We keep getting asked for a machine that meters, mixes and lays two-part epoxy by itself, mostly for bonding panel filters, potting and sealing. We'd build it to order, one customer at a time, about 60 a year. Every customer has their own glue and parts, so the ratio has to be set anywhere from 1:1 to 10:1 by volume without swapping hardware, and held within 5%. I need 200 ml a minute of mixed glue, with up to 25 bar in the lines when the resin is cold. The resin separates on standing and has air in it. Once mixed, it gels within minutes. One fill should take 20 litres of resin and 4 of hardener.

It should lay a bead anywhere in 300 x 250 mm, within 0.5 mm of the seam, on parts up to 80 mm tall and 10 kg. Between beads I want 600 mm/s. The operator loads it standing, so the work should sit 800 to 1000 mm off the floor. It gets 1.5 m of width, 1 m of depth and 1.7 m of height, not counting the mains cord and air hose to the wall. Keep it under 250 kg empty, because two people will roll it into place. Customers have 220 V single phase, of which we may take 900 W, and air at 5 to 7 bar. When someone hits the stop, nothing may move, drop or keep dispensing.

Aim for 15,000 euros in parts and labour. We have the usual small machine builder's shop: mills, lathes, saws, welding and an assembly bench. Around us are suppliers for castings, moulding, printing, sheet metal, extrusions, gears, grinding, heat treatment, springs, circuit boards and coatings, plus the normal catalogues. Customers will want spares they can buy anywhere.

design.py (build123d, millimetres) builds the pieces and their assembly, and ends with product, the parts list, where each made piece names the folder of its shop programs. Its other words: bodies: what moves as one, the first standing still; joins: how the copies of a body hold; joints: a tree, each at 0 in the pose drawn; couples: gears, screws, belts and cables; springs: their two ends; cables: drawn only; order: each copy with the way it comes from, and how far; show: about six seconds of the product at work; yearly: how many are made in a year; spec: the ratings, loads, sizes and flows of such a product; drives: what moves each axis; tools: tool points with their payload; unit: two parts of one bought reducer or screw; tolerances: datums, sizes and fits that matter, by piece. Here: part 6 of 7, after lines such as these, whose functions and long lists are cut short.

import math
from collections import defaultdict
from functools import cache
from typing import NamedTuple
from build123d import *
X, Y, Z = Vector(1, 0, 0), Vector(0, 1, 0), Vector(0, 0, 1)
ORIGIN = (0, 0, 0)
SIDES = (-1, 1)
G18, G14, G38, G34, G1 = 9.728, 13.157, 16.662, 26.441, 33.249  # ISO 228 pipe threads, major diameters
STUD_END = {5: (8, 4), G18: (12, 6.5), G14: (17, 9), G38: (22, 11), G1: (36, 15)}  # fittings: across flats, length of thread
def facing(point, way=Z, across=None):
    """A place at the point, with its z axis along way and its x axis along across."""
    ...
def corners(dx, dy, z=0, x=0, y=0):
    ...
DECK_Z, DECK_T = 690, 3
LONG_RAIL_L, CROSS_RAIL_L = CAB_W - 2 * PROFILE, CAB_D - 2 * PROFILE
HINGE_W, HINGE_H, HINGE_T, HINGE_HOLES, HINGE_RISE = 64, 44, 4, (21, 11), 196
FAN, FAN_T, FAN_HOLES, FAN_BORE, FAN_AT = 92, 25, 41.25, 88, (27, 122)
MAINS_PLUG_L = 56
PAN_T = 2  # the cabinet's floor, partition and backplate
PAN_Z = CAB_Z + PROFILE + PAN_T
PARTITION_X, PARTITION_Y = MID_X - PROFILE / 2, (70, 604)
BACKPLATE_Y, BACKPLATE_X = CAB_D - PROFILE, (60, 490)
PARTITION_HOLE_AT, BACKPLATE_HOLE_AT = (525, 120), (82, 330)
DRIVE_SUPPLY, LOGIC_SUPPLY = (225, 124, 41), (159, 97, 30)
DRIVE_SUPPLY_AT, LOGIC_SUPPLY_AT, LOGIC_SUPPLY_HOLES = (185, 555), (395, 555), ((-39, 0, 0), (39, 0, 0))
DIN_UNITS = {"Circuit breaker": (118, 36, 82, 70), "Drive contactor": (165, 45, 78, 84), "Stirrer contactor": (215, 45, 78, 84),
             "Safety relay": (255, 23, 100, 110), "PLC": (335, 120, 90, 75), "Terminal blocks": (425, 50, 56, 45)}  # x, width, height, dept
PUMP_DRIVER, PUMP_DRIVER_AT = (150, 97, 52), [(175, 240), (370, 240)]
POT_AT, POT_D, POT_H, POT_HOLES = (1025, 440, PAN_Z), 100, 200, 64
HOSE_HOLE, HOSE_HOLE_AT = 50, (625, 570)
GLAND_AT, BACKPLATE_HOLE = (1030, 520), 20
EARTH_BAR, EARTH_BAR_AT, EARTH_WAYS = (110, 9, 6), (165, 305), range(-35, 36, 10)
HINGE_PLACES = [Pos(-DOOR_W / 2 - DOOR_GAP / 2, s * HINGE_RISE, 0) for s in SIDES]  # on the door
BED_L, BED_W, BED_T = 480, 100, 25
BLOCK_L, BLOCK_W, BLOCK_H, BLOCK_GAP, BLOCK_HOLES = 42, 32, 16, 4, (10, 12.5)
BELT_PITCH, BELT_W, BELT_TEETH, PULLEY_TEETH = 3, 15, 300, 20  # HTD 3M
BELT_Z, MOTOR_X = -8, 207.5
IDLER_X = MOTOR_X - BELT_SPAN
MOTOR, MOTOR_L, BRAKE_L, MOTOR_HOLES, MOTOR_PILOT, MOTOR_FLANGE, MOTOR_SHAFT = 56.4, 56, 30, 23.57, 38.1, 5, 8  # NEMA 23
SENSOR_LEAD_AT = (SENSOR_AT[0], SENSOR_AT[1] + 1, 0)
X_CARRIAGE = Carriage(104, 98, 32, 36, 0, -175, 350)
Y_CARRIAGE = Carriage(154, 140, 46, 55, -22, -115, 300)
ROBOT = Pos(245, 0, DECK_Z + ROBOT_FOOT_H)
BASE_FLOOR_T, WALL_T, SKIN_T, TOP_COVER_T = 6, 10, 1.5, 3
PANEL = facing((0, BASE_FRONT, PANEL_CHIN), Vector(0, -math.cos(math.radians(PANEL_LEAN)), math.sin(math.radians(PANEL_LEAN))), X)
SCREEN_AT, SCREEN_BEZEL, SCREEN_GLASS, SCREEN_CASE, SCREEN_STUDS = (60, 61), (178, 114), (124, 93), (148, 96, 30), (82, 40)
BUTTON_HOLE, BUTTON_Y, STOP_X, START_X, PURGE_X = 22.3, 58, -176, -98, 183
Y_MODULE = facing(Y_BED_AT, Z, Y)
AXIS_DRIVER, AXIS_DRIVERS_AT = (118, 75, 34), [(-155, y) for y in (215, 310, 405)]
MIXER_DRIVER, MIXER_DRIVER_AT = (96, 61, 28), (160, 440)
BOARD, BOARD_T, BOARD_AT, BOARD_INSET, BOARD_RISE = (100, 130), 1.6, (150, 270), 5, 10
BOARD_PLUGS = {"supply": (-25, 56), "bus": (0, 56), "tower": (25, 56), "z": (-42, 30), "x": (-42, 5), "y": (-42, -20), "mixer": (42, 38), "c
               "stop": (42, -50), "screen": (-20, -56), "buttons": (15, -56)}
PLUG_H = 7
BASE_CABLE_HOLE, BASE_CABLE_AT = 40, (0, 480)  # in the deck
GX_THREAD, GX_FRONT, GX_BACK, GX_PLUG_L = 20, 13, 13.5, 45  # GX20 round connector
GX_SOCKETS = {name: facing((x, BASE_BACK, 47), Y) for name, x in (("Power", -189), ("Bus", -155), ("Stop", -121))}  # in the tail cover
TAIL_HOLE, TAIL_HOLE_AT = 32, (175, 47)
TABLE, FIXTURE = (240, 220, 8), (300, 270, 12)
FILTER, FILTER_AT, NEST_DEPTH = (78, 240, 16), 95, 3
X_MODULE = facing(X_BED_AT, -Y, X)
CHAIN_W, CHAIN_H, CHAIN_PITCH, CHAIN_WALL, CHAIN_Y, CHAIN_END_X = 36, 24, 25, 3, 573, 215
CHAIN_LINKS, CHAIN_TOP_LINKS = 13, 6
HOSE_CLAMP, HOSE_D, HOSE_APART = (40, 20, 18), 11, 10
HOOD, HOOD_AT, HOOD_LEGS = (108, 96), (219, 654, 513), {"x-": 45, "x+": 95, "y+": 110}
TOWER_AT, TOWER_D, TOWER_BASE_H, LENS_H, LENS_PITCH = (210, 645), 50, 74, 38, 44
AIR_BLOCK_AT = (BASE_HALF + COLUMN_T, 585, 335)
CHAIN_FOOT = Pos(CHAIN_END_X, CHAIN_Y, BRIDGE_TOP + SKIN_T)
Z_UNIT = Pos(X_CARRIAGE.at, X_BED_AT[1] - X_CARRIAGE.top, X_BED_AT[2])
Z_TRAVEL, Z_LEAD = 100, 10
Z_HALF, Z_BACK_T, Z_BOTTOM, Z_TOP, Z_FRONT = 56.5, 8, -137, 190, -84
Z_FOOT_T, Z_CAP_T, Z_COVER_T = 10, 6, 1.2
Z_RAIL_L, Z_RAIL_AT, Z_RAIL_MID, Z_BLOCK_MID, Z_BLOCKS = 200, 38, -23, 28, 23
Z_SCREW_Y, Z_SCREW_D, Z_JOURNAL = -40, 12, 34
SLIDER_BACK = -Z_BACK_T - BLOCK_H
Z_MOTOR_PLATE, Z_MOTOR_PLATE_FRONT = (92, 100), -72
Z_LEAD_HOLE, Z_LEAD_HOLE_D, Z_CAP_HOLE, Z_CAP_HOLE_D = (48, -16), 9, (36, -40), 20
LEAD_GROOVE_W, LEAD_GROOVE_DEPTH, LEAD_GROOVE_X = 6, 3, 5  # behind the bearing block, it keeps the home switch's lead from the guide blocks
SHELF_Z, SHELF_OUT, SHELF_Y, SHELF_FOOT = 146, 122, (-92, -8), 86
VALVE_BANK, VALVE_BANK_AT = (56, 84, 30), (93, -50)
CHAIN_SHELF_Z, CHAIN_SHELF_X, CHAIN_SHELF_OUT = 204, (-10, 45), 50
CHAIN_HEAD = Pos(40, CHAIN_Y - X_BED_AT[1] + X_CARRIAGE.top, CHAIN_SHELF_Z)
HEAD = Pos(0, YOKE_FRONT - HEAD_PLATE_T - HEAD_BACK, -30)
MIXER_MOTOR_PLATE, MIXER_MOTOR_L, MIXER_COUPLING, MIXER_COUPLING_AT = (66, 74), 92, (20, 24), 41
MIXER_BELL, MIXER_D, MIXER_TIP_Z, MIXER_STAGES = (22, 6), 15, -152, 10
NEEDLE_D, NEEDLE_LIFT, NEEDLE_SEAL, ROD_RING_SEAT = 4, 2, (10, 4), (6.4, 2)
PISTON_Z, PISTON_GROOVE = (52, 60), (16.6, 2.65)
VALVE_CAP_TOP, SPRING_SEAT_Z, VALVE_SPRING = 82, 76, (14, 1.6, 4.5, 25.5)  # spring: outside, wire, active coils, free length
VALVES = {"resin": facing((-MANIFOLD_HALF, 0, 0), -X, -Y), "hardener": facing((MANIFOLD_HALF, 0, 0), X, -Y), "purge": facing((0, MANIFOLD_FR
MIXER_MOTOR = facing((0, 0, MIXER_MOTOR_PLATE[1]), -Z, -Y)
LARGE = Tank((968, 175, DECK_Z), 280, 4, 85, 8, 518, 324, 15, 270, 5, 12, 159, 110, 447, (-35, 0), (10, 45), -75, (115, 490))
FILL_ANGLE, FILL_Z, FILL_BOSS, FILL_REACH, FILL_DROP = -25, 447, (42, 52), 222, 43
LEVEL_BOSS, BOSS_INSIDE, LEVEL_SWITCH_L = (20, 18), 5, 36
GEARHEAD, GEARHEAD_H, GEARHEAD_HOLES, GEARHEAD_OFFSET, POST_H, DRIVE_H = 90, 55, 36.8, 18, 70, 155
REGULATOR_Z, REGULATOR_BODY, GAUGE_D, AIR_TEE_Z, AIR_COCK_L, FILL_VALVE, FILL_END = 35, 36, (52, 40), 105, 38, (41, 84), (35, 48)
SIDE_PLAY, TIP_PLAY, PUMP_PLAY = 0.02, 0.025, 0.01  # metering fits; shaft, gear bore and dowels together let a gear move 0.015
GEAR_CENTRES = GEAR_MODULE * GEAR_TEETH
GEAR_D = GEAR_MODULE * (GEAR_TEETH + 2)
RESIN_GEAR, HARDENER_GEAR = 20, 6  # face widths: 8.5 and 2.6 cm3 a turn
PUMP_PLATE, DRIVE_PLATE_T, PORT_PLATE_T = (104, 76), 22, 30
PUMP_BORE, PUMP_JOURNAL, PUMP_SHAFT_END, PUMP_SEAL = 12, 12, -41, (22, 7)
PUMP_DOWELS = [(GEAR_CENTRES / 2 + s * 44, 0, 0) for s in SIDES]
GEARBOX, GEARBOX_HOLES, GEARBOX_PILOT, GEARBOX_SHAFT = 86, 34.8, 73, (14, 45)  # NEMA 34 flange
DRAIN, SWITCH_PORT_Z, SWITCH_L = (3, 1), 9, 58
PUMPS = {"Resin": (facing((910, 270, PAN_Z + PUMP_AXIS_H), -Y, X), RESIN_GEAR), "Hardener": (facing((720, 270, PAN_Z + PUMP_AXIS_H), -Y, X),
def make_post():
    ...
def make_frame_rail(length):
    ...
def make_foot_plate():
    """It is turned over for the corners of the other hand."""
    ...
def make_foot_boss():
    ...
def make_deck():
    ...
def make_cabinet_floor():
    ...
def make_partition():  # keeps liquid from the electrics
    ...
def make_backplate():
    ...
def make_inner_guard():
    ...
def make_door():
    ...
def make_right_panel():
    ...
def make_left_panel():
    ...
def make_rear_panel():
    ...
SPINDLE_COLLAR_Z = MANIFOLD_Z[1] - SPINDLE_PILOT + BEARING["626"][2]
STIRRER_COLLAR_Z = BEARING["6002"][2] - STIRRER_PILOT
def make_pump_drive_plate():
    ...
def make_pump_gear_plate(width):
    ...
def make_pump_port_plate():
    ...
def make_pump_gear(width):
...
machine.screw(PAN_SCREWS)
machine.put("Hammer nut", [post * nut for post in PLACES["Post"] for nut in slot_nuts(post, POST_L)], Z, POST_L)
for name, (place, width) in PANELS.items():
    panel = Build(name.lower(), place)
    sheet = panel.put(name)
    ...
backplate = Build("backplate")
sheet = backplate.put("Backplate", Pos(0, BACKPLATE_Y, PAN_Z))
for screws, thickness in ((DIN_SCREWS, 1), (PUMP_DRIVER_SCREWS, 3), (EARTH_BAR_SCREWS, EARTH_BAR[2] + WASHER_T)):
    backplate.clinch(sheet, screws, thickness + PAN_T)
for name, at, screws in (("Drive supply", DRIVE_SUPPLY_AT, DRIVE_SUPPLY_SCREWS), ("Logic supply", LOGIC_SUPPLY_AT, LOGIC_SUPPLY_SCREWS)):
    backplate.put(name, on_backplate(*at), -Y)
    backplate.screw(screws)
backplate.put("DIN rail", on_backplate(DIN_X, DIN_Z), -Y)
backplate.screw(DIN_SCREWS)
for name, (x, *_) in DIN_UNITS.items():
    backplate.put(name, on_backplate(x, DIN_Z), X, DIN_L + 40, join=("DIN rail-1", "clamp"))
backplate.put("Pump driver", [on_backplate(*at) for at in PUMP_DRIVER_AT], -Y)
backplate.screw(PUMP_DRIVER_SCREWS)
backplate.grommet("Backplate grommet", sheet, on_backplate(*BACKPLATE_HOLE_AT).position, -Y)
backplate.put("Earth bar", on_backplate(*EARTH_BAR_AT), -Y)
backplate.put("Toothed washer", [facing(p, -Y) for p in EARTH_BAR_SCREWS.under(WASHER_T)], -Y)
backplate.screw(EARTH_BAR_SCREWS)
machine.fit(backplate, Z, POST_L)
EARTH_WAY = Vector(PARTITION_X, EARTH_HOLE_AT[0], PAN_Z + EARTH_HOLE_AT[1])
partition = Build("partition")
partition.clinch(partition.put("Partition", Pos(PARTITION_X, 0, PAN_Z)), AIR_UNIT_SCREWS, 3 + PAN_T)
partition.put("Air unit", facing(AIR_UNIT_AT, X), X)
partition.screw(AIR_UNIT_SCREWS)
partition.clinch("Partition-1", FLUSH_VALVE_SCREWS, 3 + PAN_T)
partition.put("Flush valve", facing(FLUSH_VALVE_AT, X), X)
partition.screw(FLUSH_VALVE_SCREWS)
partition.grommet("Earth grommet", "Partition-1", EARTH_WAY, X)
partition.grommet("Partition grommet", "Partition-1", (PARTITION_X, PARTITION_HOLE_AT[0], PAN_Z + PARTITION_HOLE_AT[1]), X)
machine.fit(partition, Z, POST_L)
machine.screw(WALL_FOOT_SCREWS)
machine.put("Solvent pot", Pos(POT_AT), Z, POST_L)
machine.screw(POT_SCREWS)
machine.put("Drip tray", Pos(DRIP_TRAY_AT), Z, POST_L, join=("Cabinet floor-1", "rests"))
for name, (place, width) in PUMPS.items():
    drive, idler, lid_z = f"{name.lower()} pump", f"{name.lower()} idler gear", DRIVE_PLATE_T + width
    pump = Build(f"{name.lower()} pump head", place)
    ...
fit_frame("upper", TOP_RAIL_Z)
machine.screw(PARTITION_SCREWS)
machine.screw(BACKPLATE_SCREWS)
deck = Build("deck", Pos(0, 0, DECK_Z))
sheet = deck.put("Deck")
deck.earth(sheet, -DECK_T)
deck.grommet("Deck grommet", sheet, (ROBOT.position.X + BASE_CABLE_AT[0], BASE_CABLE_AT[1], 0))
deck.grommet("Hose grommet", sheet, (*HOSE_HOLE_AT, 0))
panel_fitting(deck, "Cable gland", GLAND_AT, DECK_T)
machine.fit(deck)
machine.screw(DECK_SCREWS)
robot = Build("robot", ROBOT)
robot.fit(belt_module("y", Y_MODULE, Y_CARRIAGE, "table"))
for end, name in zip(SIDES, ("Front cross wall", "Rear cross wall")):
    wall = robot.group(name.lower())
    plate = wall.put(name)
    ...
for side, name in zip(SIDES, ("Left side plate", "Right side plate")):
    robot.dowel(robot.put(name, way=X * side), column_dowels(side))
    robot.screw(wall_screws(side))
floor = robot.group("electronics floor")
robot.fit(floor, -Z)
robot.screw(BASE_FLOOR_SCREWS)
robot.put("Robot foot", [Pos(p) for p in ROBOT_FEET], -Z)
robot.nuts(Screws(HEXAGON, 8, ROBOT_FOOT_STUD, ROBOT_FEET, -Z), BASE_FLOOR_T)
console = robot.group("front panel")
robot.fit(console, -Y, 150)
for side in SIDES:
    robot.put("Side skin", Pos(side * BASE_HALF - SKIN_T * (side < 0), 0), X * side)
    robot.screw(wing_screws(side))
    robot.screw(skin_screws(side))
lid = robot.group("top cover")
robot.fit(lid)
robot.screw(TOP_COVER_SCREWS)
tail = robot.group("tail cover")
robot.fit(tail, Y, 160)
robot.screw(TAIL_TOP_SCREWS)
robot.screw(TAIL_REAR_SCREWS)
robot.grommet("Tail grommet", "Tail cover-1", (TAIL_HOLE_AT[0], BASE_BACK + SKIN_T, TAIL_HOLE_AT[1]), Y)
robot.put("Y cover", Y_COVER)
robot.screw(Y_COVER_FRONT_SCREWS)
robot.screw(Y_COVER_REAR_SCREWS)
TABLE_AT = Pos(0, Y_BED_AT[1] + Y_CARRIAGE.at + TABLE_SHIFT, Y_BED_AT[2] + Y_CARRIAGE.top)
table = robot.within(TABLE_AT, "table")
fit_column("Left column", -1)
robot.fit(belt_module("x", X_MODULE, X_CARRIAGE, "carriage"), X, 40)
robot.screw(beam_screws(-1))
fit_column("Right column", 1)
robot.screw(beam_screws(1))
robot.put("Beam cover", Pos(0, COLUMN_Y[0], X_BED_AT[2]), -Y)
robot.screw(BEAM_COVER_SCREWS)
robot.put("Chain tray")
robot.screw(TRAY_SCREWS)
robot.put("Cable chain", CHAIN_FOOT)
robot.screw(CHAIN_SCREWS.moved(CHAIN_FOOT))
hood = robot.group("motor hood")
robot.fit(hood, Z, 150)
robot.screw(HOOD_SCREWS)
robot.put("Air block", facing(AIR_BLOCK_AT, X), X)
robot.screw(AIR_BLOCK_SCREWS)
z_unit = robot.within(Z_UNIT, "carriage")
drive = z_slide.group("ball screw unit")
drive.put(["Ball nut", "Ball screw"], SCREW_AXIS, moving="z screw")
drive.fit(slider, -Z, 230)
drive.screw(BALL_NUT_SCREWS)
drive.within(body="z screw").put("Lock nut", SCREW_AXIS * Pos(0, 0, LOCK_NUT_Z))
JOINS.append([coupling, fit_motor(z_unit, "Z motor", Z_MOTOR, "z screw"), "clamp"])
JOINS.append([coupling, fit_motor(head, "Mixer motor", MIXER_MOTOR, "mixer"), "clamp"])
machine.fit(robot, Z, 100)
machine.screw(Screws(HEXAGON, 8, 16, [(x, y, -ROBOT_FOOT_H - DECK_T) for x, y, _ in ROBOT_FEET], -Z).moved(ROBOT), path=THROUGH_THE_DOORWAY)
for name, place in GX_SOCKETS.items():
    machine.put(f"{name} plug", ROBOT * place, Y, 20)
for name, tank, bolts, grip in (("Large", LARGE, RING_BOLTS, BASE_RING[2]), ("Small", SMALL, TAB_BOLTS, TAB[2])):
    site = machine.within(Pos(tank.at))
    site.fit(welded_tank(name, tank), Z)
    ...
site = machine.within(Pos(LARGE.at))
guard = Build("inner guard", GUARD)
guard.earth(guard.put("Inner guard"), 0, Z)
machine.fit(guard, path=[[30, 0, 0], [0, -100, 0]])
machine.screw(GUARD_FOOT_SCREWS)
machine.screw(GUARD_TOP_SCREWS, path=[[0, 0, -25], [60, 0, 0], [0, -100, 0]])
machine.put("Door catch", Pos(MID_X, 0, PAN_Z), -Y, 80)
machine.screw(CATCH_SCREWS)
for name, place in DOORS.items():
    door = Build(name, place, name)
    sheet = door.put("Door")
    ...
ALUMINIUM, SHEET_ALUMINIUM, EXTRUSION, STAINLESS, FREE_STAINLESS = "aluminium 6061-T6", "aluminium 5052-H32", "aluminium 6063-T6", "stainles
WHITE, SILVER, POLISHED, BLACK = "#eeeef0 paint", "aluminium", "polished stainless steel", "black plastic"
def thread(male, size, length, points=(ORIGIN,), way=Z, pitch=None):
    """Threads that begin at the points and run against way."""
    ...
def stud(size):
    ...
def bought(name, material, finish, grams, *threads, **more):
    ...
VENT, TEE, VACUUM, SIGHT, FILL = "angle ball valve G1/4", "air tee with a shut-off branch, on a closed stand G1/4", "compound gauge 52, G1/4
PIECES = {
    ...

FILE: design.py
    "Regulator union": bought("swivel nipple G1/4, male at both ends", "brass", "nickel", 38, stud(G14), thread(True, G14, STUD_END[G14][1], [REGULATOR_OUTLET], -Z)),
    "Air cock": bought("mini ball valve G1/8 with push-in end for 10 mm tube", "brass", "nickel", 45, stud(G18)),
    "Level switch": bought("optical level switch G1/4, 24 V PNP, glass tip, 10 bar", "stainless steel 316", "stainless steel", 45, stud(G14)),
    "Vent valve": bought(VENT, "brass", "nickel", 70, stud(G14)),
    "Vent valve lever": bought(VENT, "PA6", "#d0202e plastic", 5),
    "Large relief valve": bought("pressure relief valve G1/4, 3 bar", "brass", "brass", 75, stud(G14)),
    "Small relief valve": bought("pressure relief valve G1/4, 3 bar, long stem", "brass", "brass", 105, stud(G14)),
    "Air tee": bought(TEE, "brass", "nickel", 190, stud(G14)),
    "Air tee valve": bought(TEE, "PBT-GF30", "#1e4d9c plastic", 14),
    "Vacuum gauge": bought(VACUUM, "steel", "black paint", 110, stud(G14)),
    "Vacuum gauge dial": bought(VACUUM, ALUMINIUM, "white paint", 4),
    "Sight glass": bought(SIGHT, STAINLESS, POLISHED, 220, thread(True, G1, 12)),
    "Sight glass window": bought(SIGHT, "glass", "clear", 14),
    "Level elbow": bought("compression elbow G1/4 for 8 mm tube", "stainless steel 316", "stainless steel", 45, stud(G14)),
    "Filling elbow": bought("elbow G1, male at both ends", STAINLESS, "stainless steel", 420, thread(True, G1, 16), thread(True, G1, 16, [(FILL_DROP, 0, FILL_OUT)], -X)),
    "Filling valve": bought(FILL, "stainless steel 316", "stainless steel", 620, thread(False, G1, 17), thread(False, G1, 17, [Z * -FILL_VALVE[1]], -Z)),
    "Filling valve grip": bought(FILL, "PVC", "#14248c plastic", 14),
    "Filling hose end": bought("hose end G1 with clamping sleeve", STAINLESS, "stainless steel", 190, stud(G1)),
    "Hose clip": bought("worm-drive hose clip 25 to 40, band 9", STAINLESS, "stainless steel", 16),
    "Outlet valve": bought("ball valve G3/4 with Y strainer and hose end", "stainless steel 316", "stainless steel", 640, thread(False, G34, 17)),
    **{name: {"bought": code, "finish": "zinc steel"} for name, code in FASTENERS.items()},
}

Z_FRAME = ROBOT * Z_UNIT
HEAD_FRAME = Z_FRAME * HEAD
WIRE, GREY_WIRE, EARTH, STOP_WIRE, AIR_TUBE, PALE_TUBE, BRAID = "black rubber", "#77787c plastic", "#8fb52a plastic", "#d8b020 plastic", "#24368f plastic", "#cfcdc8 plastic", "stainless steel"


def on(name, point, copy=1):
    """A point of a copy, in the product's frame."""
    return (PLACES[name][copy - 1] * Pos(Vector(point))).position


def laid(d, points, body="cabinet", frame=Location()):
    """Straight runs, with bends of four diameters where there is room."""
    points = [Vector(p) for p in points]
    runs = [b - a for a, b in zip(points, points[1:])]
    room = [run.length * (0.95 if k in (0, len(runs) - 1) else 0.48) for k, run in enumerate(runs)]
    marks = [(points[0], runs[0])]
    for k, corner in enumerate(points[1:-1]):
        reach = min(4 * d, room[k], room[k + 1])
        marks += [(corner - runs[k].normalized() * reach, runs[k]), (corner + runs[k + 1].normalized() * reach, runs[k + 1])]
    return [[body, xyz(p, frame), heading(run.normalized(), frame)] for p, run in [*marks, (points[-1], runs[-1])]]


def hung(points, first, last, body="cabinet", frame=Location()):
    """A free curve that leaves along first and arrives along last."""
    points = [Vector(p) for p in points]
    ways = [Vector(first), *[(b - a).normalized() + (c - b).normalized() for a, b, c in zip(points, points[1:], points[2:])], Vector(last)]
    return [[body, xyz(p, frame), heading(way.normalized(), frame)] for p, way in zip(points, ways)]


def cable(d, finish, *stretches):
    return {"d": d, "finish": finish, "through": sum(stretches, [])}


def wire(d, points, frame=Location(), finish=WIRE):
    return cable(d, finish, laid(d, points, frame=frame))


def din(name, end, aside=0):
    """A terminal on the upper (1) or lower (-1) face of a unit on the rail."""
    _, _, height, depth = DIN_UNITS[name]
    return on(name, (aside, end * height / 2, 0.4 * depth))


def bridged(d, start, end, z, finish=WIRE):
    """Between two terminals of the backplate, along the duct at height z."""
    return wire(d, [start, (start.X, start.Y, z), (end.X, end.Y, z), end], finish=finish)


def plug(name):
    """A socket of the motion board, in the robot's frame."""
    return Vector(*BOARD_AT, BASE_FLOOR_T + BOARD_RISE + BOARD_T + PLUG_H) + Vector(*BOARD_PLUGS[name])


def terminal(axis, aside):
    """On the terminal strip of a driver, in the robot's frame."""
    (x, y), size = (MIXER_DRIVER_AT, MIXER_DRIVER) if axis == "mixer" else (AXIS_DRIVERS_AT["yxz".index(axis)], AXIS_DRIVER)
    return Vector(x + aside, y - size[1] / 2 + 4, BASE_FLOOR_T + size[2] / 3 + 12)


def over(point, z):
    return Vector(point.X, point.Y, z)


def up_the_column(d, start, lane, high, shift=0):
    """From a terminal in the base, out of the tail, up the right column and along the chain; lane and shift are its place in the bundle."""
    x, y, low, top = TAIL_HOLE_AT[0] + lane, CHAIN_Y + lane, 41 + shift, CHAIN_Z + shift
    return laid(d, [start, over(start, high), (x, 545, high), (x, 610, low), (x, 690 - lane, low), (292 + shift, 690 - lane, low), (292 + shift, 635 + lane, 130), (292 + shift, 635 + lane, 420), (292 + shift, y, top),
                    (CHAIN_END_X - CHAIN_LINKS * CHAIN_PITCH, y, top)], frame=ROBOT)


def off_the_chain(d, lane, points, shift=0):
    y, z = CHAIN_HEAD.position.Y + lane, CHAIN_SHELF_Z + CHAIN_H / 2 + shift
    return laid(d, [(CHAIN_HEAD.position.X - CHAIN_TOP_LINKS * CHAIN_PITCH, y, z), (75 + lane, y, z), *points], "carriage", Z_FRAME)


CHAIN_Z = CHAIN_FOOT.position.Z + CHAIN_H / 2
UPPER_DUCT, LOWER_DUCT = 470, 325
DRIVE_TERMINALS, LOGIC_TERMINALS = [on(name, (size[0] / 2 - 12, -size[1] / 2, 12)) for name, size in (("Drive supply", DRIVE_SUPPLY), ("Logic supply", LOGIC_SUPPLY))]
ROBOT_WAY = ROBOT.position + Vector(*BASE_CABLE_AT)
PUMP_TERMINALS = [on("Pump driver", (0, -PUMP_DRIVER[1] / 2, PUMP_DRIVER[2] / 3 + 6), k) for k in (1, 2)]
PARTITION_WAY = Vector(PARTITION_X, PARTITION_HOLE_AT[0], PAN_Z + PARTITION_HOLE_AT[1])
BACKPLATE_WAY = Vector(BACKPLATE_HOLE_AT[0], BACKPLATE_Y, BACKPLATE_HOLE_AT[1])
SOCKET = (0, -MOTOR / 2 - 7, 7.5 - MOTOR_L - BRAKE_L)
BANK_PORTS = [on("Solenoid bank", (x, -VALVE_BANK[1] / 2 - 18, 6)) for x in (-16, -4, 8)]
SWITCH_LOOP = [[end, end + X * 14, over(end, 300) + X * 14] for k in (1, 2) for end in [on("Pressure switch", Z * SWITCH_L, k) - Y * 4]]
AIR_ELBOWS = [on("Air elbow", (17, 0, elbow_height(5)), k) for k in (1, 2, 3)]
FLUSH_COILS = [on("Flush valve", (s * 15, 49, 15)) for s in SIDES]


def through_partition(d, start, lane, points, finish=WIRE):
    way = PARTITION_WAY + Vector(0, *lane)
    duct = LOWER_DUCT + lane[1] / 2 if start.Z > LOWER_DUCT else PAN_Z + 25
    return wire(d, [start, over(start, duct), (start.X, way.Y - 20, duct), (470, way.Y - 20, duct), (470, way.Y, way.Z), (600, way.Y, way.Z), *points], finish=finish)


def earth_way(y, z):
    """Through the partition's small grommet."""
    return [EARTH_WAY + Vector(x, y, z) for x in (-40, 55 + y)]


def in_the_tail(name, aside):
    """From the back of a socket, in the robot's frame."""
    back = GX_SOCKETS[name].position + Vector(aside, -GX_BACK, 0)
    return [back, back - Y * 50]


def earth_wire(way, sheet, points, body="cabinet"):
    """From a terminal of the earth bar to a sheet's own stud; to a door it ends in a loop."""
    start, lug = on("Earth bar", (EARTH_WAYS[way], 0, EARTH_BAR[2])), [(EARTHED[sheet] * Pos(0, y, z)).position for y, z in ((-60, 14), (-32, 2.5), (-17, 2.5))]
    run = [start, (start.X, 500, start.Z), *points]
    return cable(3, EARTH, laid(3, run + lug)) if body == "cabinet" else cable(3, EARTH, laid(3, run), laid(3, lug, body))


def glue_hose(k, rise, arch):
    """From a pump, up through the deck to the clamp behind the bridge; from there it arches freely to its valve, leaning on the mast."""
    start, end, lane = on("Pump hose end", (0, 0, 40), 2 * k - 1), on("Hose elbow", (46, 0, elbow_height(G18)), k), 8 * (2 * k - 3)
    x, y = HOSE_HOLE_AT[0] + lane, HOSE_HOLE_AT[1] + 8
    held = on("Hose clamp", (HOSE_APART * (2 * k - 3), 0, HOSE_CLAMP[2] / 2))
    return cable(HOSE_D, BRAID, laid(HOSE_D, [start, (start.X, 125 - 15 * k, start.Z), (x, 125 - 15 * k, start.Z + 30 * k), (x, 250, 330), (x, y, 400), (x, y, 790), (x - 90, 711, 930), over(held, 1080), held + Z * 15]),
                 hung([(388 + lane, 704, 1258), (326 + lane / 2, 640 + lane, 1322), (243, 570 + lane, 1400)], (-0.5, -0.3, 0.8), (-0.6, -0.55, 0.55)),
                 hung(arch, (-0.7, -0.7, 0.1), rise, "carriage"), hung([end + Z * 50, end], -Z, -Z, "head"))


# Mains 220 V 10 A: inlet, isolator, breaker; then the 24 V supply, and through two poles of the drive contactor the 48 V supply and the stirrer's contactor.
# Earth goes to the rear panel's stud and the earth bar, and from there to a stud on each panel and door, the guard, the floor and the deck; the stirrer's lead has its own earth core.
# 48 V 9.4 A, through the contactor's other two poles and three fuses: 8 A for the robot's three axis drivers (2.8 A a phase each) and mixer driver (2.6 A), 5 A for each pump driver (6 A a phase).
# 24 V 6.3 A, through five fuses: 2 A for the motion board with screen and tower light, 2 A for the safety relay with all that it switches, 1 A each for the PLC and its outputs, 0.5 A for the fan.
# The robot plugs in at its tail. Power: 48 V and 24 V. Bus: RS-485, and a dispense and a ready line. Stop: both channels of the stop button, the reset, and the switched 24 V.
# The motion board steps X, Y and Z, runs the mixer, reads three home switches and two buttons, and switches three brakes, three solenoids and the tower light.
# The cores of the X and Y brakes run with the step wires to the drivers, and from there in the motors' cables.
# The PLC steps both pumps while the dispense line is on, and turns them back a little at each stop; each pump's encoder shares its motor's cable. It starts the stirrer, and drops the ready line when a level switch runs dry.
# To flush, the purge valve opens, and the PLC lets solvent and then air through the flush valve.
# The stop button, or either pump's pressure switch, opens the safety relay. That drops the drive contactor, tells the PLC, and cuts the switched 24 V of brakes and solenoids:
# the drives lose their 48 V, the brakes close, the valves spring shut and the board stops stepping. Only the yellow button's second contact resets the relay.
# Air at 4.3 to 7 bar: inlet and air unit; then flush valve, solvent pot and air block; from the block the solenoid bank, and through the tee each tank's shut-off and regulator.
CABLES = [
    # mains
    cable(8, WIRE, hung([on("Mains plug", Z * MAINS_PLUG_L), (120, 765, 215), (150, 800, 40), (400, 860, 4), (900, 880, 4), (1142, 789, 4), (1272, 693, 4)], Y, (0.8, -0.6, 0))),
    wire(5, [on("Mains inlet", (0, 12, -21)), on("Isolator", (0, -10, -21))]),
    wire(4, [on("Isolator", (10, 0, -21)), (BACKPLATE_WAY.X, 629, 398.5), (BACKPLATE_WAY.X, 629, 334), (BACKPLATE_WAY.X, 580, 334), (118, 580, 334), din("Circuit breaker", -1)]),
    wire(3, [on("Mains inlet", (15, 0, -21)), (BACKPLATE_WAY.X, 629, 268.5), (BACKPLATE_WAY.X, 629, 325), (BACKPLATE_WAY.X, 575, 325), on("Earth bar", (EARTH_WAYS[0], 0, 33)),
             on("Earth bar", (EARTH_WAYS[0], 0, EARTH_BAR[2]))], finish=EARTH),
    wire(3, [on("Mains inlet", (-15, 0, -21)), *[(EARTHED["Rear panel-1"] * Pos(0, y, z)).position for y, z in ((-50, 18.5), (-32, 2.5), (-17, 2.5))]], finish=EARTH),
    earth_wire(1, "Left panel-1", [(60, 475, 330), (60, 475, 505), (22, 475, 505)]),
    earth_wire(2, "Deck-1", [(150, 500, 600), (130, 570, 640)]),
    earth_wire(3, "Door-1", [(160, 400, 150), *earth_way(-3, -2), (582, 50, 190), (70, 50, 300), (70, 50, 520)], "left door"),
    earth_wire(4, "Cabinet floor-1", [(170, 420, 200), (200, 350, 170), (250, 350, 160)]),
    earth_wire(5, "Door-2", [(300, 300, 150), *earth_way(0, 3), (600, 58, 195), (1000, 58, 195), (1030, 70, 230)], "right door"),
    earth_wire(6, "Right panel-1", [(310, 300, 150), *earth_way(3, -2), (606, 65, 175), (1040, 65, 175), (1060, 160, 290), (1070, 195, 290)]),
    earth_wire(7, "Inner guard-1", [(200, 300, 200), (239, 110, 200)]),
    bridged(4, din("Circuit breaker", 1, 8), din("Drive contactor", 1, -12), UPPER_DUCT - 8),
    bridged(4, din("Circuit breaker", 1, -8), LOGIC_TERMINALS, UPPER_DUCT + 12),
    bridged(4, din("Drive contactor", 1, 12), DRIVE_TERMINALS - X * 14, UPPER_DUCT),
    bridged(4, din("Drive contactor", -1, 12), din("Stirrer contactor", -1, -12), LOWER_DUCT + 12),
    through_partition(7, din("Stirrer contactor", -1, 12), (0, 10), [(*GLAND_AT, 300), (*GLAND_AT, 755), (990, 400, 820), (965, 365, 1290), (1010, 305, 1348), (1041, 262, 1348), on("Stirrer motor", (55, 42, GEARHEAD_H))]),
    # 48 V and 24 V in the cabinet
    bridged(5, DRIVE_TERMINALS, din("Drive contactor", 1, 19), UPPER_DUCT - 8),
    bridged(5, din("Drive contactor", -1, -12), din("Terminal blocks", -1, -4), LOWER_DUCT + 18),
    wire(4, [LOGIC_TERMINALS - X * 12, din("Terminal blocks", 1, 18)]),
    *[bridged(3, din("Terminal blocks", -1, aside), din(name, -1), LOWER_DUCT + 4 * k) for k, (name, aside) in enumerate((("Safety relay", -10), ("PLC", -18)))],
    bridged(3, din("Safety relay", 1, -5), din("Drive contactor", 1), UPPER_DUCT + 6),
    bridged(3, din("Safety relay", -1, 7), din("PLC", -1, -54), LOWER_DUCT + 14),
    bridged(3, din("PLC", 1, -45), din("Stirrer contactor", 1), UPPER_DUCT - 2),
    *[wire(5, [start, over(start, 318), (start.X, 540, 318), (end.X + aside, 540, 285), (end.X + aside, 540, 165), over(end, 165) + X * aside, end + X * aside], finish=finish)
      for k, end in enumerate(PUMP_TERMINALS) for start, aside, finish in ((din("Terminal blocks", -1, 2 + 8 * k), -15, WIRE), (din("PLC", -1, 30 * k - 45), -40, GREY_WIRE))],
    *[through_partition(8, PUMP_TERMINALS[k - 1] + X * 35, (10 * (2 * k - 3), -4), [(650, end.Y, 310 - 10 * k), over(end, 310 - 10 * k), end]) for k in (1, 2) for end in [on("Pump motor", (0, GEARBOX / 2 + 10, -145), k)]],
    *[through_partition(3, din("Safety relay", -1, -4.5 * k), (11 * (2 * k - 3), 9), [(650, PARTITION_WAY.Y + 11 * (2 * k - 3), 320), (end.X + 14, end.Y, 320), end + X * 14, end], GREY_WIRE)
      for k in (1, 2) for end in [on("Pressure switch", Z * SWITCH_L, k) + Y * 4]],
    wire(3, [*SWITCH_LOOP[0], *SWITCH_LOOP[1][::-1]], finish=GREY_WIRE),

    through_partition(3, din("Terminal blocks", -1, 20), (0, -14), [(1040, PARTITION_WAY.Y, 400), (1086, 352, 400), on("Fan", (0, -FAN / 2, -FAN_T / 2))]),
    *[through_partition(3, din("PLC", -1, 30 + 10 * k), (7 * (2 * k - 3), -13), [(635 + 10 * k, 500, 300), (635 + 10 * k, 470, 600), (end.X, 470, 600), over(end, 600), end], GREY_WIRE)
      for k in (1, 2) for end in [on("Level switch", Z * LEVEL_SWITCH_L, k)]],
    *[through_partition(3, din("PLC", -1, 14 + 6 * k), (4 * (2 * k - 1), 1), [(600, end.Y, 410), over(end, 410), end], GREY_WIRE) for k, end in enumerate(FLUSH_COILS)],
    # from the cabinet, under the robot, to its three plugs
    *[wire(d, [start, over(start, UPPER_DUCT), over(way, UPPER_DUCT), over(way, 706), (way.X, 660, 706), (end.X, 770, 706), (end.X, 770, end.Z), end], finish=finish)
      for name, d, start, lane, finish in (("Power", 8, din("Terminal blocks", 1, -6), -9, WIRE), ("Bus", 5, din("PLC", 1, 30), 0, GREY_WIRE), ("Stop", 6, din("Safety relay", 1, 5), 9, STOP_WIRE))
      for way, end in [(ROBOT_WAY + X * lane, on(f"{name} plug", Z * (1 + GX_PLUG_L)))]],
    # in the robot's base
    wire(5, [*in_the_tail("Power", -3), (-125, 470, 58), over(terminal("z", 30), 58), terminal("z", 30)], ROBOT),
    wire(4, [*in_the_tail("Power", 3), (-90, 500, 45), (80, 400, 55), over(plug("supply"), 55), plug("supply")], ROBOT),
    wire(4, [*in_the_tail("Bus", 0), (-80, 510, 36), (80, 420, 62), over(plug("bus"), 62), plug("bus")], ROBOT, GREY_WIRE),
    wire(4, [*in_the_tail("Stop", -4), (-70, 490, 30), (-70, 170, 58), (STOP_X, 170, 58), (STOP_X, 60, 40), xyz((STOP_X, BUTTON_Y, -41), PANEL)], ROBOT, STOP_WIRE),
    wire(3, [*in_the_tail("Stop", 0), (-62, 495, 22), (80, 200, 52), (150, 175, 52), (150, 115, 52), (PURGE_X - 4, 70, 26), xyz((PURGE_X - 4, BUTTON_Y + 3, -41), PANEL)], ROBOT, STOP_WIRE),
    wire(3, [*in_the_tail("Stop", 4), (-54, 500, 22), (70, 290, 52), over(plug("stop"), 52), plug("stop")], ROBOT, STOP_WIRE),
    *[wire(5, [start, over(start, 58), over(end, 58), end], ROBOT) for start, end in ((terminal("z", 18), terminal("x", 18)), (terminal("x", 30), terminal("y", 30)), (terminal("z", 38), terminal("mixer", -24)))],
    *[wire(3, [plug(axis), over(plug(axis), 48), over(end, 48), end], ROBOT, GREY_WIRE) for axis in ("x", "y", "z", "mixer") for end in [terminal(axis, 6 if axis != "mixer" else 24)]],
    wire(5, [terminal("y", -30), over(terminal("y", -30), 62), (-222, 260, 62), (-222, 530, 62), (70, 530, 40), (50, 597.5, 30), (50, 597.5, -9.5), xyz(SOCKET, Y_MODULE * Pos(MOTOR_X, 0, -BED_T))], ROBOT),
    wire(5, [terminal("x", -30), over(terminal("x", -30), 56), (-205, 330, 56), (-205, 510, 56), (169, 560, 53), (169, 675, 53), (207.5, 675, 120), (207.5, 679.5, 340),
             xyz(SOCKET, X_MODULE * Pos(MOTOR_X, 0, -BED_T))], ROBOT),
    wire(3, [plug("y home"), over(plug("y home"), 55), xyz(Vector(SENSOR_LEAD_AT) - Z * 44, Y_MODULE), xyz(SENSOR_LEAD_AT, Y_MODULE)], ROBOT, GREY_WIRE),
    wire(3, [plug("x home"), over(plug("x home"), 60), (177, 560, 57), (177, 668, 57), (225, 668, 130), (225, 615, 300), (225, 615, 378), (-155, 615, 378),
             xyz(Vector(SENSOR_LEAD_AT) - Z * 44, X_MODULE), xyz(SENSOR_LEAD_AT, X_MODULE)], ROBOT, GREY_WIRE),
    wire(4, [plug("tower"), over(plug("tower"), 66), (184, 560, 52), (184, 682, 52), (TOWER_AT[0], 682, 130), (TOWER_AT[0], 693, 380), (TOWER_AT[0], 693, 484), (*TOWER_AT, 484), (*TOWER_AT, HOOD_AT[2] - 14)], ROBOT, GREY_WIRE),
    wire(5, [plug("screen"), over(plug("screen"), 55), (130, 110, 55), (SCREEN_AT[0], 70, 22), xyz((*SCREEN_AT, -SCREEN_CASE[2]), PANEL)], ROBOT, GREY_WIRE),
    *[wire(3, [plug("buttons") + X * side * 2, over(plug("buttons"), 45) + X * side * 2, (165 + side * 2, 115, 45), (x, 70, 20), xyz((x, BUTTON_Y, -41), PANEL)], ROBOT, GREY_WIRE)
      for side, x in zip(SIDES, (START_X, PURGE_X))],
    # through the chain: Z motor, mixer motor, and the board's lead for solenoids, brake and Z home switch
    cable(CHAIN_H, WIRE, laid(CHAIN_H, [on("Cable chain", (x - CHAIN_LINKS * CHAIN_PITCH, 0, CHAIN_H / 2)) for x in (0, -1)])[:1],
          hung([on("Cable chain moving end", (x - CHAIN_TOP_LINKS * CHAIN_PITCH, 0, CHAIN_H / 2)) for x in (-1, 0)], X, X, "carriage")[1:]),
    cable(6, WIRE, up_the_column(6, terminal("z", -30), -7, 50), off_the_chain(6, -7, [(68, -10, 236), (Z_CAP_HOLE[0] - 4, Z_CAP_HOLE[1], 236), (Z_CAP_HOLE[0] - 4, Z_CAP_HOLE[1], Z_TOP - 7)])),
    cable(6, WIRE, up_the_column(6, terminal("mixer", 0), 0, 58), off_the_chain(6, 0, [(75, -40, 200), (68, -85, 196)]),
          hung([(78, -40, 112), (66, -4, 128), xyz((SOCKET[0], SOCKET[1], 7.5 - MIXER_MOTOR_L), MIXER_MOTOR)], (0.1, 0.6, -0.6), -X, "head", HEAD_FRAME)),
    cable(5, WIRE, up_the_column(5, plug("chain"), 7, 72), off_the_chain(5, 7, [(142, 0, 190), (142, VALVE_BANK_AT[1], SHELF_Z + 21), (VALVE_BANK_AT[0] + VALVE_BANK[0] / 2, VALVE_BANK_AT[1], SHELF_Z + 21)])),
    cable(2.5, GREY_WIRE, laid(2.5, [(VALVE_BANK_AT[0] - 18, -46, SHELF_Z + VALVE_BANK[2]), (VALVE_BANK_AT[0] - 18, -46, 207), (Z_CAP_HOLE[0] - 2, -45, 207), (Z_CAP_HOLE[0] - 2, -45, Z_TOP - 7)], "carriage", Z_FRAME)),
    cable(2.5, GREY_WIRE, laid(2.5, [(VALVE_BANK_AT[0], VALVE_BANK_AT[1], SHELF_Z + VALVE_BANK[2]), (VALVE_BANK_AT[0], VALVE_BANK_AT[1], 212), (Z_CAP_HOLE[0] + 4, Z_CAP_HOLE[1], 212), (Z_CAP_HOLE[0] + 4, Z_CAP_HOLE[1], 160),
                                     (*Z_LEAD_HOLE, 125), (*Z_LEAD_HOLE, 84), *[(LEAD_GROOVE_X, -Z_BACK_T - LEAD_GROOVE_DEPTH / 2, z) for z in (84, 0)], (-3, -12, 0)], "carriage", Z_FRAME)),
    # air
    cable(12, "#7c7466 plastic", hung([on("Air inlet", (0, -22, 21)), (1123, 150, 215), (1128, 225, 135), (1133, 362, 26), (1128, 460, 6), (1080, 560, 6)], -Z, (-0.6, 0.8, 0))),
    wire(8, [on("Air inlet", (0, 0, -16)), (1020, 140, 300.5), (1020, 300, 440), (557, 300, 440), on("Air unit", (-40, 0, 27))], finish=AIR_TUBE),
    wire(8, [on("Air unit", (40, 0, 27)), (557, 558, 440), (HOSE_HOLE_AT[0], 558, 480), (HOSE_HOLE_AT[0], 558, 770), (524, 585, 900), on("Air block", (0, -58, 9))], finish=AIR_TUBE),
    cable(4, AIR_TUBE, laid(4, [xyz((0, 58, 9), facing(AIR_BLOCK_AT, X)), (279, 585, 440), (279, CHAIN_Y, CHAIN_Z + 6), (CHAIN_END_X - CHAIN_LINKS * CHAIN_PITCH, CHAIN_Y, CHAIN_Z + 6)], frame=ROBOT),
          off_the_chain(4, 11, [(VALVE_BANK_AT[0], 30, SHELF_Z + 6), (VALVE_BANK_AT[0], VALVE_BANK_AT[1] + VALVE_BANK[1] / 2, SHELF_Z + 6)])),
    cable(10, PALE_TUBE, hung([on("Air tee", (15, 0, AIR_TEE_Z + 26)), (889, 245, 1392), (825, 270, 1363), (744, 320, 1273), (682, 380, 1159), (620, 490, 1084), on("Air block", (-26, 14, 30))], (-0.3, 0.1, 1), (-0.5, 0.85, 0))),
    cable(10, PALE_TUBE, hung([on("Air tee", (-2, 0, AIR_TEE_Z + 26)), (885, 262, 1384), (835, 290, 1320), (760, 325, 1230), (686, 354, 1152), on("Air cock", Z * AIR_COCK_L)], (-0.3, 0.1, 1), -Z)),
    cable(6, PALE_TUBE, hung([on("Air tee", (-54, 0, AIR_TEE_Z)), *[on("Large lid", p) for p in ((-112, 68, 86), (-88, 62, 52), (-50, 36, 37), (-42, -14, 36), (-30, -54, 35))],
                              on("Large regulator", Vector(REGULATOR_INLET) - X * 20)], -X, X)),
    cable(4, AIR_TUBE, hung([BANK_PORTS[0], (120, 385, 1335), (30, 380, 1310)], -Y, (-0.9, 0, -0.4), "carriage"), hung([(-20, 385, 1215), (-62, 385, 1184), (-80, 402, 1180), (-62, 419, 1177), AIR_ELBOWS[0]], (-0.5, 0, -0.8), X, "head")),
    cable(4, AIR_TUBE, hung([BANK_PORTS[2], (165, 412, 1305)], -Y, (-0.1, 0.2, -1), "carriage"),
          hung([(150, 462, 1160), (175, 458, 1110), (218, 452, 1102), (234, 435, 1103), (215, 419, 1106), AIR_ELBOWS[1]], -Z, -X, "head")),
    cable(4, GREY_WIRE, hung([BANK_PORTS[1], (110, 375, 1322), (40, 372, 1295)], -Y, (-0.7, 0, -0.7), "carriage"), hung([(12, 360, 1215), (25, 346.5, 1176), AIR_ELBOWS[2]], -Z, X, "head")),
    # solvent and air for the purge valve, in PTFE tube
    wire(6, [on("Air unit", (33, -16, 27)), (557, 513, 330), (549, 410, 330), on("Flush valve", (42, 0, 19))], finish=AIR_TUBE),
    wire(6, [on("Air unit", (33, 0, 43)), (700, 513, 440), *[on("Solvent pot", (0, 28, POT_H + z)) for z in (108, 55)]], finish=AIR_TUBE),
    wire(6, [*[on("Solvent pot", (-28, -14, POT_H + z)) for z in (20, 90)], (578, 426, 422), (578, 260, 422), (549, 260, 330), on("Flush valve", (-42, 0, 19))], finish=GREY_WIRE),
    cable(6, GREY_WIRE, laid(6, [on("Flush valve", (0, -27, 15)), (545, 340, 270), (590, 340, 270), (590, 540, 400), (613, 562, 480), (613, 562, 780), (547, 620, 900), (547, 620, 1150),
                                 *[ROBOT.position + Vector(x, CHAIN_Y + 3.5, CHAIN_Z - 6.5) for x in (302, CHAIN_END_X - CHAIN_LINKS * CHAIN_PITCH)]]),
          off_the_chain(6, 3.5, [(88, -10, 224), (84, -85, 224)], -6.5), hung([(135, 420, 1380), (70, 375, 1330)], (-0.5, -0.7, -0.5), (-0.6, -0.3, -0.7), "carriage"),
          hung([(50, 362, 1245), (95, 365, 1200), on("Purge elbow", (22, 0, elbow_height(G18)))], -Z, -Z, "head")),
    # resin and hardener
    *[wire(16, [start, over(start, 410), (end.X, 85, 330), (end.X, 85, end.Z), end], finish=BRAID) for k in (1, 2) for start, end in [(on("Outlet valve", (0, 0, -160), k), on("Pump hose end", (0, 0, 40), 2 * k))]],
    glue_hose(1, (-0.1, -0.1, -1), [(137, 480, 1447), (84, 430, 1436), (32, 390, 1377), (10, 378, 1302)]),
    glue_hose(2, (0, 0, -1), [(160, 490, 1446), (112, 420, 1417), (112, 378, 1337)]),
    *[wire(8, [on("Level elbow", (28, 0, elbow_height(G14)), k) for k in pair], finish="clear") for pair in ((1, 2), (3, 4))],
    cable(32, "#c4bcb4 plastic", hung([on("Filling hose end", Z * FILL_END[1]), (1172, 85, 870), (1178, 92, 740), (1186, 110, 540), (1172, 110, 435), (1140, 95, 345), (1122, 70, 275)], -Z, (-0.1, -0.4, -1))),
]

STIRRER_FRAME = Pos(LARGE.at) * Pos(0, 0, LARGE.top)
MODULES = {"y": ROBOT * Y_MODULE, "x": ROBOT * X_MODULE}
BELT_RATIO = 360 / (PULLEY_TEETH * BELT_PITCH)


def joint(name, kind, on, moves, frame, at, axis, **more):
    return {"name": name, "type": kind, "on": on, "moves": moves, "at": xyz(at, frame), "axis": heading(axis, frame), **more}


def slide_range(carriage):
    return [-carriage.travel / 2 - carriage.at, carriage.travel / 2 - carriage.at]


def drive(name, by, rated, peak, speed, **more):
    return {"joint": name, "by": by, "rated": rated, "peak": peak, "speed": speed, **more}


def shown(*steps):
    show, running, laying = [], 0, 0
    for seconds, moves, bead in steps:
        running, laying = running + seconds, laying + seconds * bead
        show.append({"move": {**moves, "stirrer": round(140 * running), "mixer": round(1500 * laying), "resin pump": round(120 * laying), "hardener pump": round(120 * laying)}, "seconds": seconds, "steady": bead})
    return show


OPEN, SHUT = ({"resin valve": lift, "hardener valve": lift} for lift in (NEEDLE_LIFT, 0))
SEAM_X = [[ROBOT.position.X + i * FILTER_AT + j * (FILTER[0] / 2 - 10) - HEAD_FRAME.position.X for j in SIDES] for i in SIDES]  # between each filter's frame and its media
SEAM_Y = [HEAD_FRAME.position.Y + j * (FILTER[1] / 2 - 10) - TABLE_AT.position.Y for j in SIDES]
STAND_OFF = 1.5
BEAD_Z = xyz(Z * (TABLE[2] + FIXTURE[2] - NEST_DEPTH + FILTER[2] + STAND_OFF), ROBOT * TABLE_AT)[2] - xyz(Z * MIXER_TIP_Z, HEAD_FRAME)[2]

product = {
    "name": "Two-component glue dispensing machine with a three-axis gantry robot",
    "yearly": 60,
    "pieces": PIECES,
    "bodies": {"cabinet": BODIES["cabinet"], **BODIES},
    "joins": JOINS,
    "joints": [
        joint("y", "slide", "cabinet", "table", MODULES["y"], (Y_CARRIAGE.at, 0, BLOCK_H), X, range=slide_range(Y_CARRIAGE)),
        joint("x", "slide", "cabinet", "carriage", MODULES["x"], (X_CARRIAGE.at, 0, BLOCK_H), X, range=slide_range(X_CARRIAGE)),
        joint("z", "slide", "carriage", "head", Z_FRAME, (0, SLIDER_BACK, Z_BLOCK_MID), Z, range=[-Z_TRAVEL, 0]),
        *[joint(f"{axis} {wheel}", "hinge", "cabinet", f"{axis} {wheel}", frame, (x, 0, BELT_Z), Z) for axis, frame in MODULES.items() for wheel, x in (("pulley", MOTOR_X), ("idler", IDLER_X))],
        joint("z screw", "hinge", "carriage", "z screw", Z_FRAME, (0, Z_SCREW_Y, Z_JOURNAL), Z),
        joint("mixer", "hinge", "head", "mixer", HEAD_FRAME, (0, 0, SPINDLE_COLLAR_Z), Z),
        *[joint(f"{name} valve", "slide", "head", f"{name} needle", HEAD_FRAME * place, (0, 0, PISTON_Z[0]), Z, range=[0, NEEDLE_LIFT]) for name, place in VALVES.items()],
        *[joint(f"{name.lower()} {part}", "hinge", "cabinet", f"{name.lower()} {part}", place, (x, 0, DRIVE_PLATE_T + width / 2), Z)
          for name, (place, width) in PUMPS.items() for part, x in (("pump", 0), ("idler gear", GEAR_CENTRES))],
        joint("stirrer", "hinge", "cabinet", "stirrer", STIRRER_FRAME, (0, 0, STIRRER_COLLAR_Z), Z),
        *[joint(name, "hinge", "cabinet", name, place, (HINGE_PLACES[0].position.X, 0, HINGE_T), -Y, range=[0, 180], holds_by="hand") for name, place in DOORS.items()],  # shut, a magnet holds each
    ],
    "couples": [
        *[couple for k, axis in enumerate(MODULES, 1) for couple in (
            {"follows": f"{axis} pulley", "drive": axis, "ratio": -BELT_RATIO, "between": [f"Pulley-{k}", f"Belt lug-{k}"], "belt": f"Belt-{k}"},
            {"follows": f"{axis} idler", "drive": f"{axis} pulley", "between": [f"Idler-{k}", f"Pulley-{k}"], "belt": f"Belt-{k}"})],
        {"follows": "z screw", "drive": "z", "ratio": -360 / Z_LEAD, "between": ["Ball screw-1", "Ball nut-1"], "unit": True},
        *[{"follows": f"{name.lower()} idler gear", "drive": f"{name.lower()} pump", "ratio": -1, "between": [f"{name} gear-2", f"{name} gear-1"]} for name in PUMPS],
    ],
    "drives": [
        *[drive(axis, [f"Belt motor-{k}", f"Belt motor shaft-{k}"], 60, 120, 800, brake=True) for k, axis in enumerate(MODULES, 1)],
        drive("z", ["Z motor-1", "Z motor shaft-1"], 220, 600, 320, brake=True),
        drive("mixer", ["Mixer motor-1", "Mixer motor shaft-1"], 0.3, 0.9, 18000),
        # 301 mm2 of piston at 4.3 and 6 bar, of which the spring takes 72 to 87 N; at 25 bar the glue takes 31 N of the spring's force
        *[drive(f"{name} valve", [cylinder, f"Valve piston-{k}"], 130, 180, 50) for k, (name, cylinder) in enumerate(zip(VALVES, ("Valve cylinder-1", "Valve cylinder-2", "Purge cylinder-1")), 1)],
        *[drive(f"{name.lower()} pump", [f"Pump motor-{k}", f"Pump motor shaft-{k}"], 9, 17, 480) for k, name in enumerate(PUMPS, 1)],
        drive("stirrer", ["Stirrer motor-1", "Stirrer motor shaft-1"], 14, 20, 270),
    ],
    "springs": [{"copy": f"Valve spring-{k}", "from": [f"{name} needle", xyz(Z * PISTON_Z[1], HEAD_FRAME * place)], "to": ["head", xyz(Z * SPRING_SEAT_Z, HEAD_FRAME * place)]}
                for k, (name, place) in enumerate(VALVES.items(), 1)],
    "tools": [{"on": "Mixer tube-1", "at": xyz(Z * MIXER_TIP_Z, HEAD_FRAME), "payload_kg": 1},  # with the 4 kg head, the 5 kg that Z carries
              {"on": "Fixture-1", "at": xyz(Z * (TABLE[2] + FIXTURE[2]), ROBOT * TABLE_AT), "payload_kg": 11}],
    # each pump's gears and their plate are ground and gauged as a set
    "tolerances": {f"{name} {piece}": {"datums": [[x, y, 0], *[[u, v, top / 2] for u, v, _ in bores]], "features": [{"at": [x, y, top], "place": SIDE_PLAY / 4}]}
                   for name, (_, width) in PUMPS.items()
                   for piece, x, y, top, bores in (("gear", -PUMP_BORE, 0, width - SIDE_PLAY, [ORIGIN]), ("gear plate", -GEAR_D / 2, GEAR_D / 2, width, PUMP_DOWELS))},
    "cables": CABLES,
    "order": machine.steps,
    "show": shown(
        (0.7, {"x": SEAM_X[0][0], "y": SEAM_Y[0], "z": BEAD_Z}, False),
        (0.1, OPEN, False),
        (1.4, {"y": SEAM_Y[1]}, True),
        (0.4, {"x": SEAM_X[0][1]}, True),
        (1.4, {"y": SEAM_Y[0]}, True),
        (0.4, {"x": SEAM_X[0][0]}, True),
        (0.2, {**SHUT, "z": BEAD_Z + 30}, False),
        (0.5, {"x": SEAM_X[1][0]}, False),
        (0.2, {**OPEN, "z": BEAD_Z}, False),
        (0.4, {"x": SEAM_X[1][1]}, True),
        (0.1, SHUT, False),
        (0.8, {"x": 0, "y": 0, "z": 0}, False)),
    "spec": {"grams": 185000, "volts": 220, "watts": 900,  # the mass is an estimate
             "flows": [{"of": f"epoxy {name}", "bar": 25, "bore": 1, "in": xyz(on("Hose elbow", (44, 0, elbow_height(G18)), k)), "out": xyz(Z * (MIXER_TIP_Z + 2), HEAD_FRAME),
                        "open": {f"{name} valve": NEEDLE_LIFT}, "shut": {f"{name} valve": 0}} for k, name in enumerate(("resin", "hardener"), 1)]},
}

if __name__ == "__main__":
    assembly = Compound(children=[
        *[at * make_post() for at in PLACES["Post"]],  # Post
        *[at * make_frame_rail(LONG_RAIL_L) for at in PLACES["Long rail"]],  # Long rail
        *[at * make_frame_rail(CROSS_RAIL_L) for at in PLACES["Cross rail"]],  # Cross rail
        *[at * make_foot_plate() for at in PLACES["Foot plate"]],  # Foot plate
        *[at * make_foot_boss() for at in PLACES["Foot boss"]],  # Foot boss
        *[at * make_deck() for at in PLACES["Deck"]],  # Deck
        *[at * make_cabinet_floor() for at in PLACES["Cabinet floor"]],  # Cabinet floor
        *[at * make_partition() for at in PLACES["Partition"]],  # Partition
        *[at * make_backplate() for at in PLACES["Backplate"]],  # Backplate
        *[at * make_inner_guard() for at in PLACES["Inner guard"]],  # Inner guard
        *[at * make_door() for at in PLACES["Door"]],  # Door
        *[at * make_right_panel() for at in PLACES["Right panel"]],  # Right panel
        *[at * make_left_panel() for at in PLACES["Left panel"]],  # Left panel
        *[at * make_rear_panel() for at in PLACES["Rear panel"]],  # Rear panel
        *[at * make_hammer_nut() for at in PLACES["Hammer nut"]],  # Hammer nut
        *[at * make_ring_nut() for at in PLACES["Ring nut"]],  # Ring nut
        *[at * make_foot_base() for at in PLACES["Levelling foot"]],  # Levelling foot
        *[at * make_foot_stud() for at in PLACES["Levelling foot stud"]],  # Levelling foot stud
        *[at * make_castor_fork() for at in PLACES["Castor fork"]],  # Castor fork
        *[at * make_castor_wheel() for at in PLACES["Castor wheel"]],  # Castor wheel
        *[at * make_hinge_leaf(-1) for at in PLACES["Hinge post leaf"]],  # Hinge post leaf
        *[at * make_hinge_leaf(1) for at in PLACES["Hinge door leaf"]],  # Hinge door leaf
        *[at * make_door_handle() for at in PLACES["Door handle"]],  # Door handle
        *[at * make_door_catch() for at in PLACES["Door catch"]],  # Door catch
        *[at * make_fan() for at in PLACES["Fan"]],  # Fan
        *[at * make_fan_guard() for at in PLACES["Fan guard"]],  # Fan guard
        *[at * make_air_inlet() for at in PLACES["Air inlet"]],  # Air inlet
        *[at * make_hole_plug() for at in PLACES["Hole plug"]],  # Hole plug
        *[at * make_gland() for at in PLACES["Cable gland"]],  # Cable gland
        *[at * make_grommet(BASE_CABLE_HOLE, DECK_T) for at in PLACES["Deck grommet"]],  # Deck grommet
        *[at * make_grommet(HOSE_HOLE, DECK_T) for at in PLACES["Hose grommet"]],  # Hose grommet
        *[at * make_grommet(BASE_CABLE_HOLE, PAN_T) for at in PLACES["Partition grommet"]],  # Partition grommet
        *[at * make_grommet(BACKPLATE_HOLE, PAN_T) for at in PLACES["Backplate grommet"]],  # Backplate grommet
        *[at * make_grommet(BACKPLATE_HOLE, PAN_T) for at in PLACES["Earth grommet"]],  # Earth grommet
        *[at * make_grommet(TAIL_HOLE, SKIN_T) for at in PLACES["Tail grommet"]],  # Tail grommet
        *[at * make_grommet(Z_CAP_HOLE_D, Z_CAP_T) for at in PLACES["Cap grommet"]],  # Cap grommet
        *[at * make_grommet(Z_LEAD_HOLE_D, Z_MOTOR_PLATE[1] - Z_MOTOR_PLATE[0]) for at in PLACES["Lead grommet"]],  # Lead grommet
        *[at * make_mains_plug() for at in PLACES["Mains plug"]],  # Mains plug
        *[at * make_toothed_washer() for at in PLACES["Toothed washer"]],  # Toothed washer
        *[at * make_mains_inlet() for at in PLACES["Mains inlet"]],  # Mains inlet
        *[at * make_isolator() for at in PLACES["Isolator"]],  # Isolator
        *[at * make_power_supply(DRIVE_SUPPLY, tuple(corners(75, 25)), 4) for at in PLACES["Drive supply"]],  # Drive supply
        *[at * make_power_supply(LOGIC_SUPPLY, LOGIC_SUPPLY_HOLES, 3) for at in PLACES["Logic supply"]],  # Logic supply
        *[at * make_din_rail() for at in PLACES["DIN rail"]],  # DIN rail
        *[at * make_din_unit("Circuit breaker") for at in PLACES["Circuit breaker"]],  # Circuit breaker
        *[at * make_din_unit("Drive contactor") for at in PLACES["Drive contactor"]],  # Drive contactor
        *[at * make_din_unit("Stirrer contactor") for at in PLACES["Stirrer contactor"]],  # Stirrer contactor
        *[at * make_din_unit("Safety relay") for at in PLACES["Safety relay"]],  # Safety relay
        *[at * make_din_unit("PLC") for at in PLACES["PLC"]],  # PLC
        *[at * make_din_unit("Terminal blocks") for at in PLACES["Terminal blocks"]],  # Terminal blocks
        *[at * make_driver(PUMP_DRIVER) for at in PLACES["Pump driver"]],  # Pump driver
        *[at * make_earth_stud() for at in PLACES["Earth stud"]],  # Earth stud
        *[at * make_earth_bar() for at in PLACES["Earth bar"]],  # Earth bar
        *[at * make_earth_lug() for at in PLACES["Earth lug"]],  # Earth lug
        *[at * make_air_unit() for at in PLACES["Air unit"]],  # Air unit
        *[at * make_flush_valve() for at in PLACES["Flush valve"]],  # Flush valve
        *[at * make_solvent_pot() for at in PLACES["Solvent pot"]],  # Solvent pot
        *[at * make_drip_tray() for at in PLACES["Drip tray"]],  # Drip tray
        *[at * make_pump_cradle() for at in PLACES["Pump cradle"]],  # Pump cradle
        *[at * make_pump_housing() for at in PLACES["Pump housing"]],  # Pump housing
        *[at * make_pump_drive_plate() for at in PLACES["Pump drive plate"]],  # Pump drive plate
        *[at * make_pump_port_plate() for at in PLACES["Pump port plate"]],  # Pump port plate
        *[at * make_pump_gear_plate(RESIN_GEAR) for at in PLACES["Resin gear plate"]],  # Resin gear plate
        *[at * make_pump_gear_plate(HARDENER_GEAR) for at in PLACES["Hardener gear plate"]],  # Hardener gear plate

        *[at * make_pump_gear(RESIN_GEAR) for at in PLACES["Resin gear"]],  # Resin gear
        *[at * make_pump_gear(HARDENER_GEAR) for at in PLACES["Hardener gear"]],  # Hardener gear
        *[at * make_pump_shaft(RESIN_GEAR) for at in PLACES["Resin pump shaft"]],  # Resin pump shaft
        *[at * make_pump_shaft(HARDENER_GEAR) for at in PLACES["Hardener pump shaft"]],  # Hardener pump shaft
        *[at * make_pump_axle(RESIN_GEAR) for at in PLACES["Resin pump axle"]],  # Resin pump axle
        *[at * make_pump_axle(HARDENER_GEAR) for at in PLACES["Hardener pump axle"]],  # Hardener pump axle
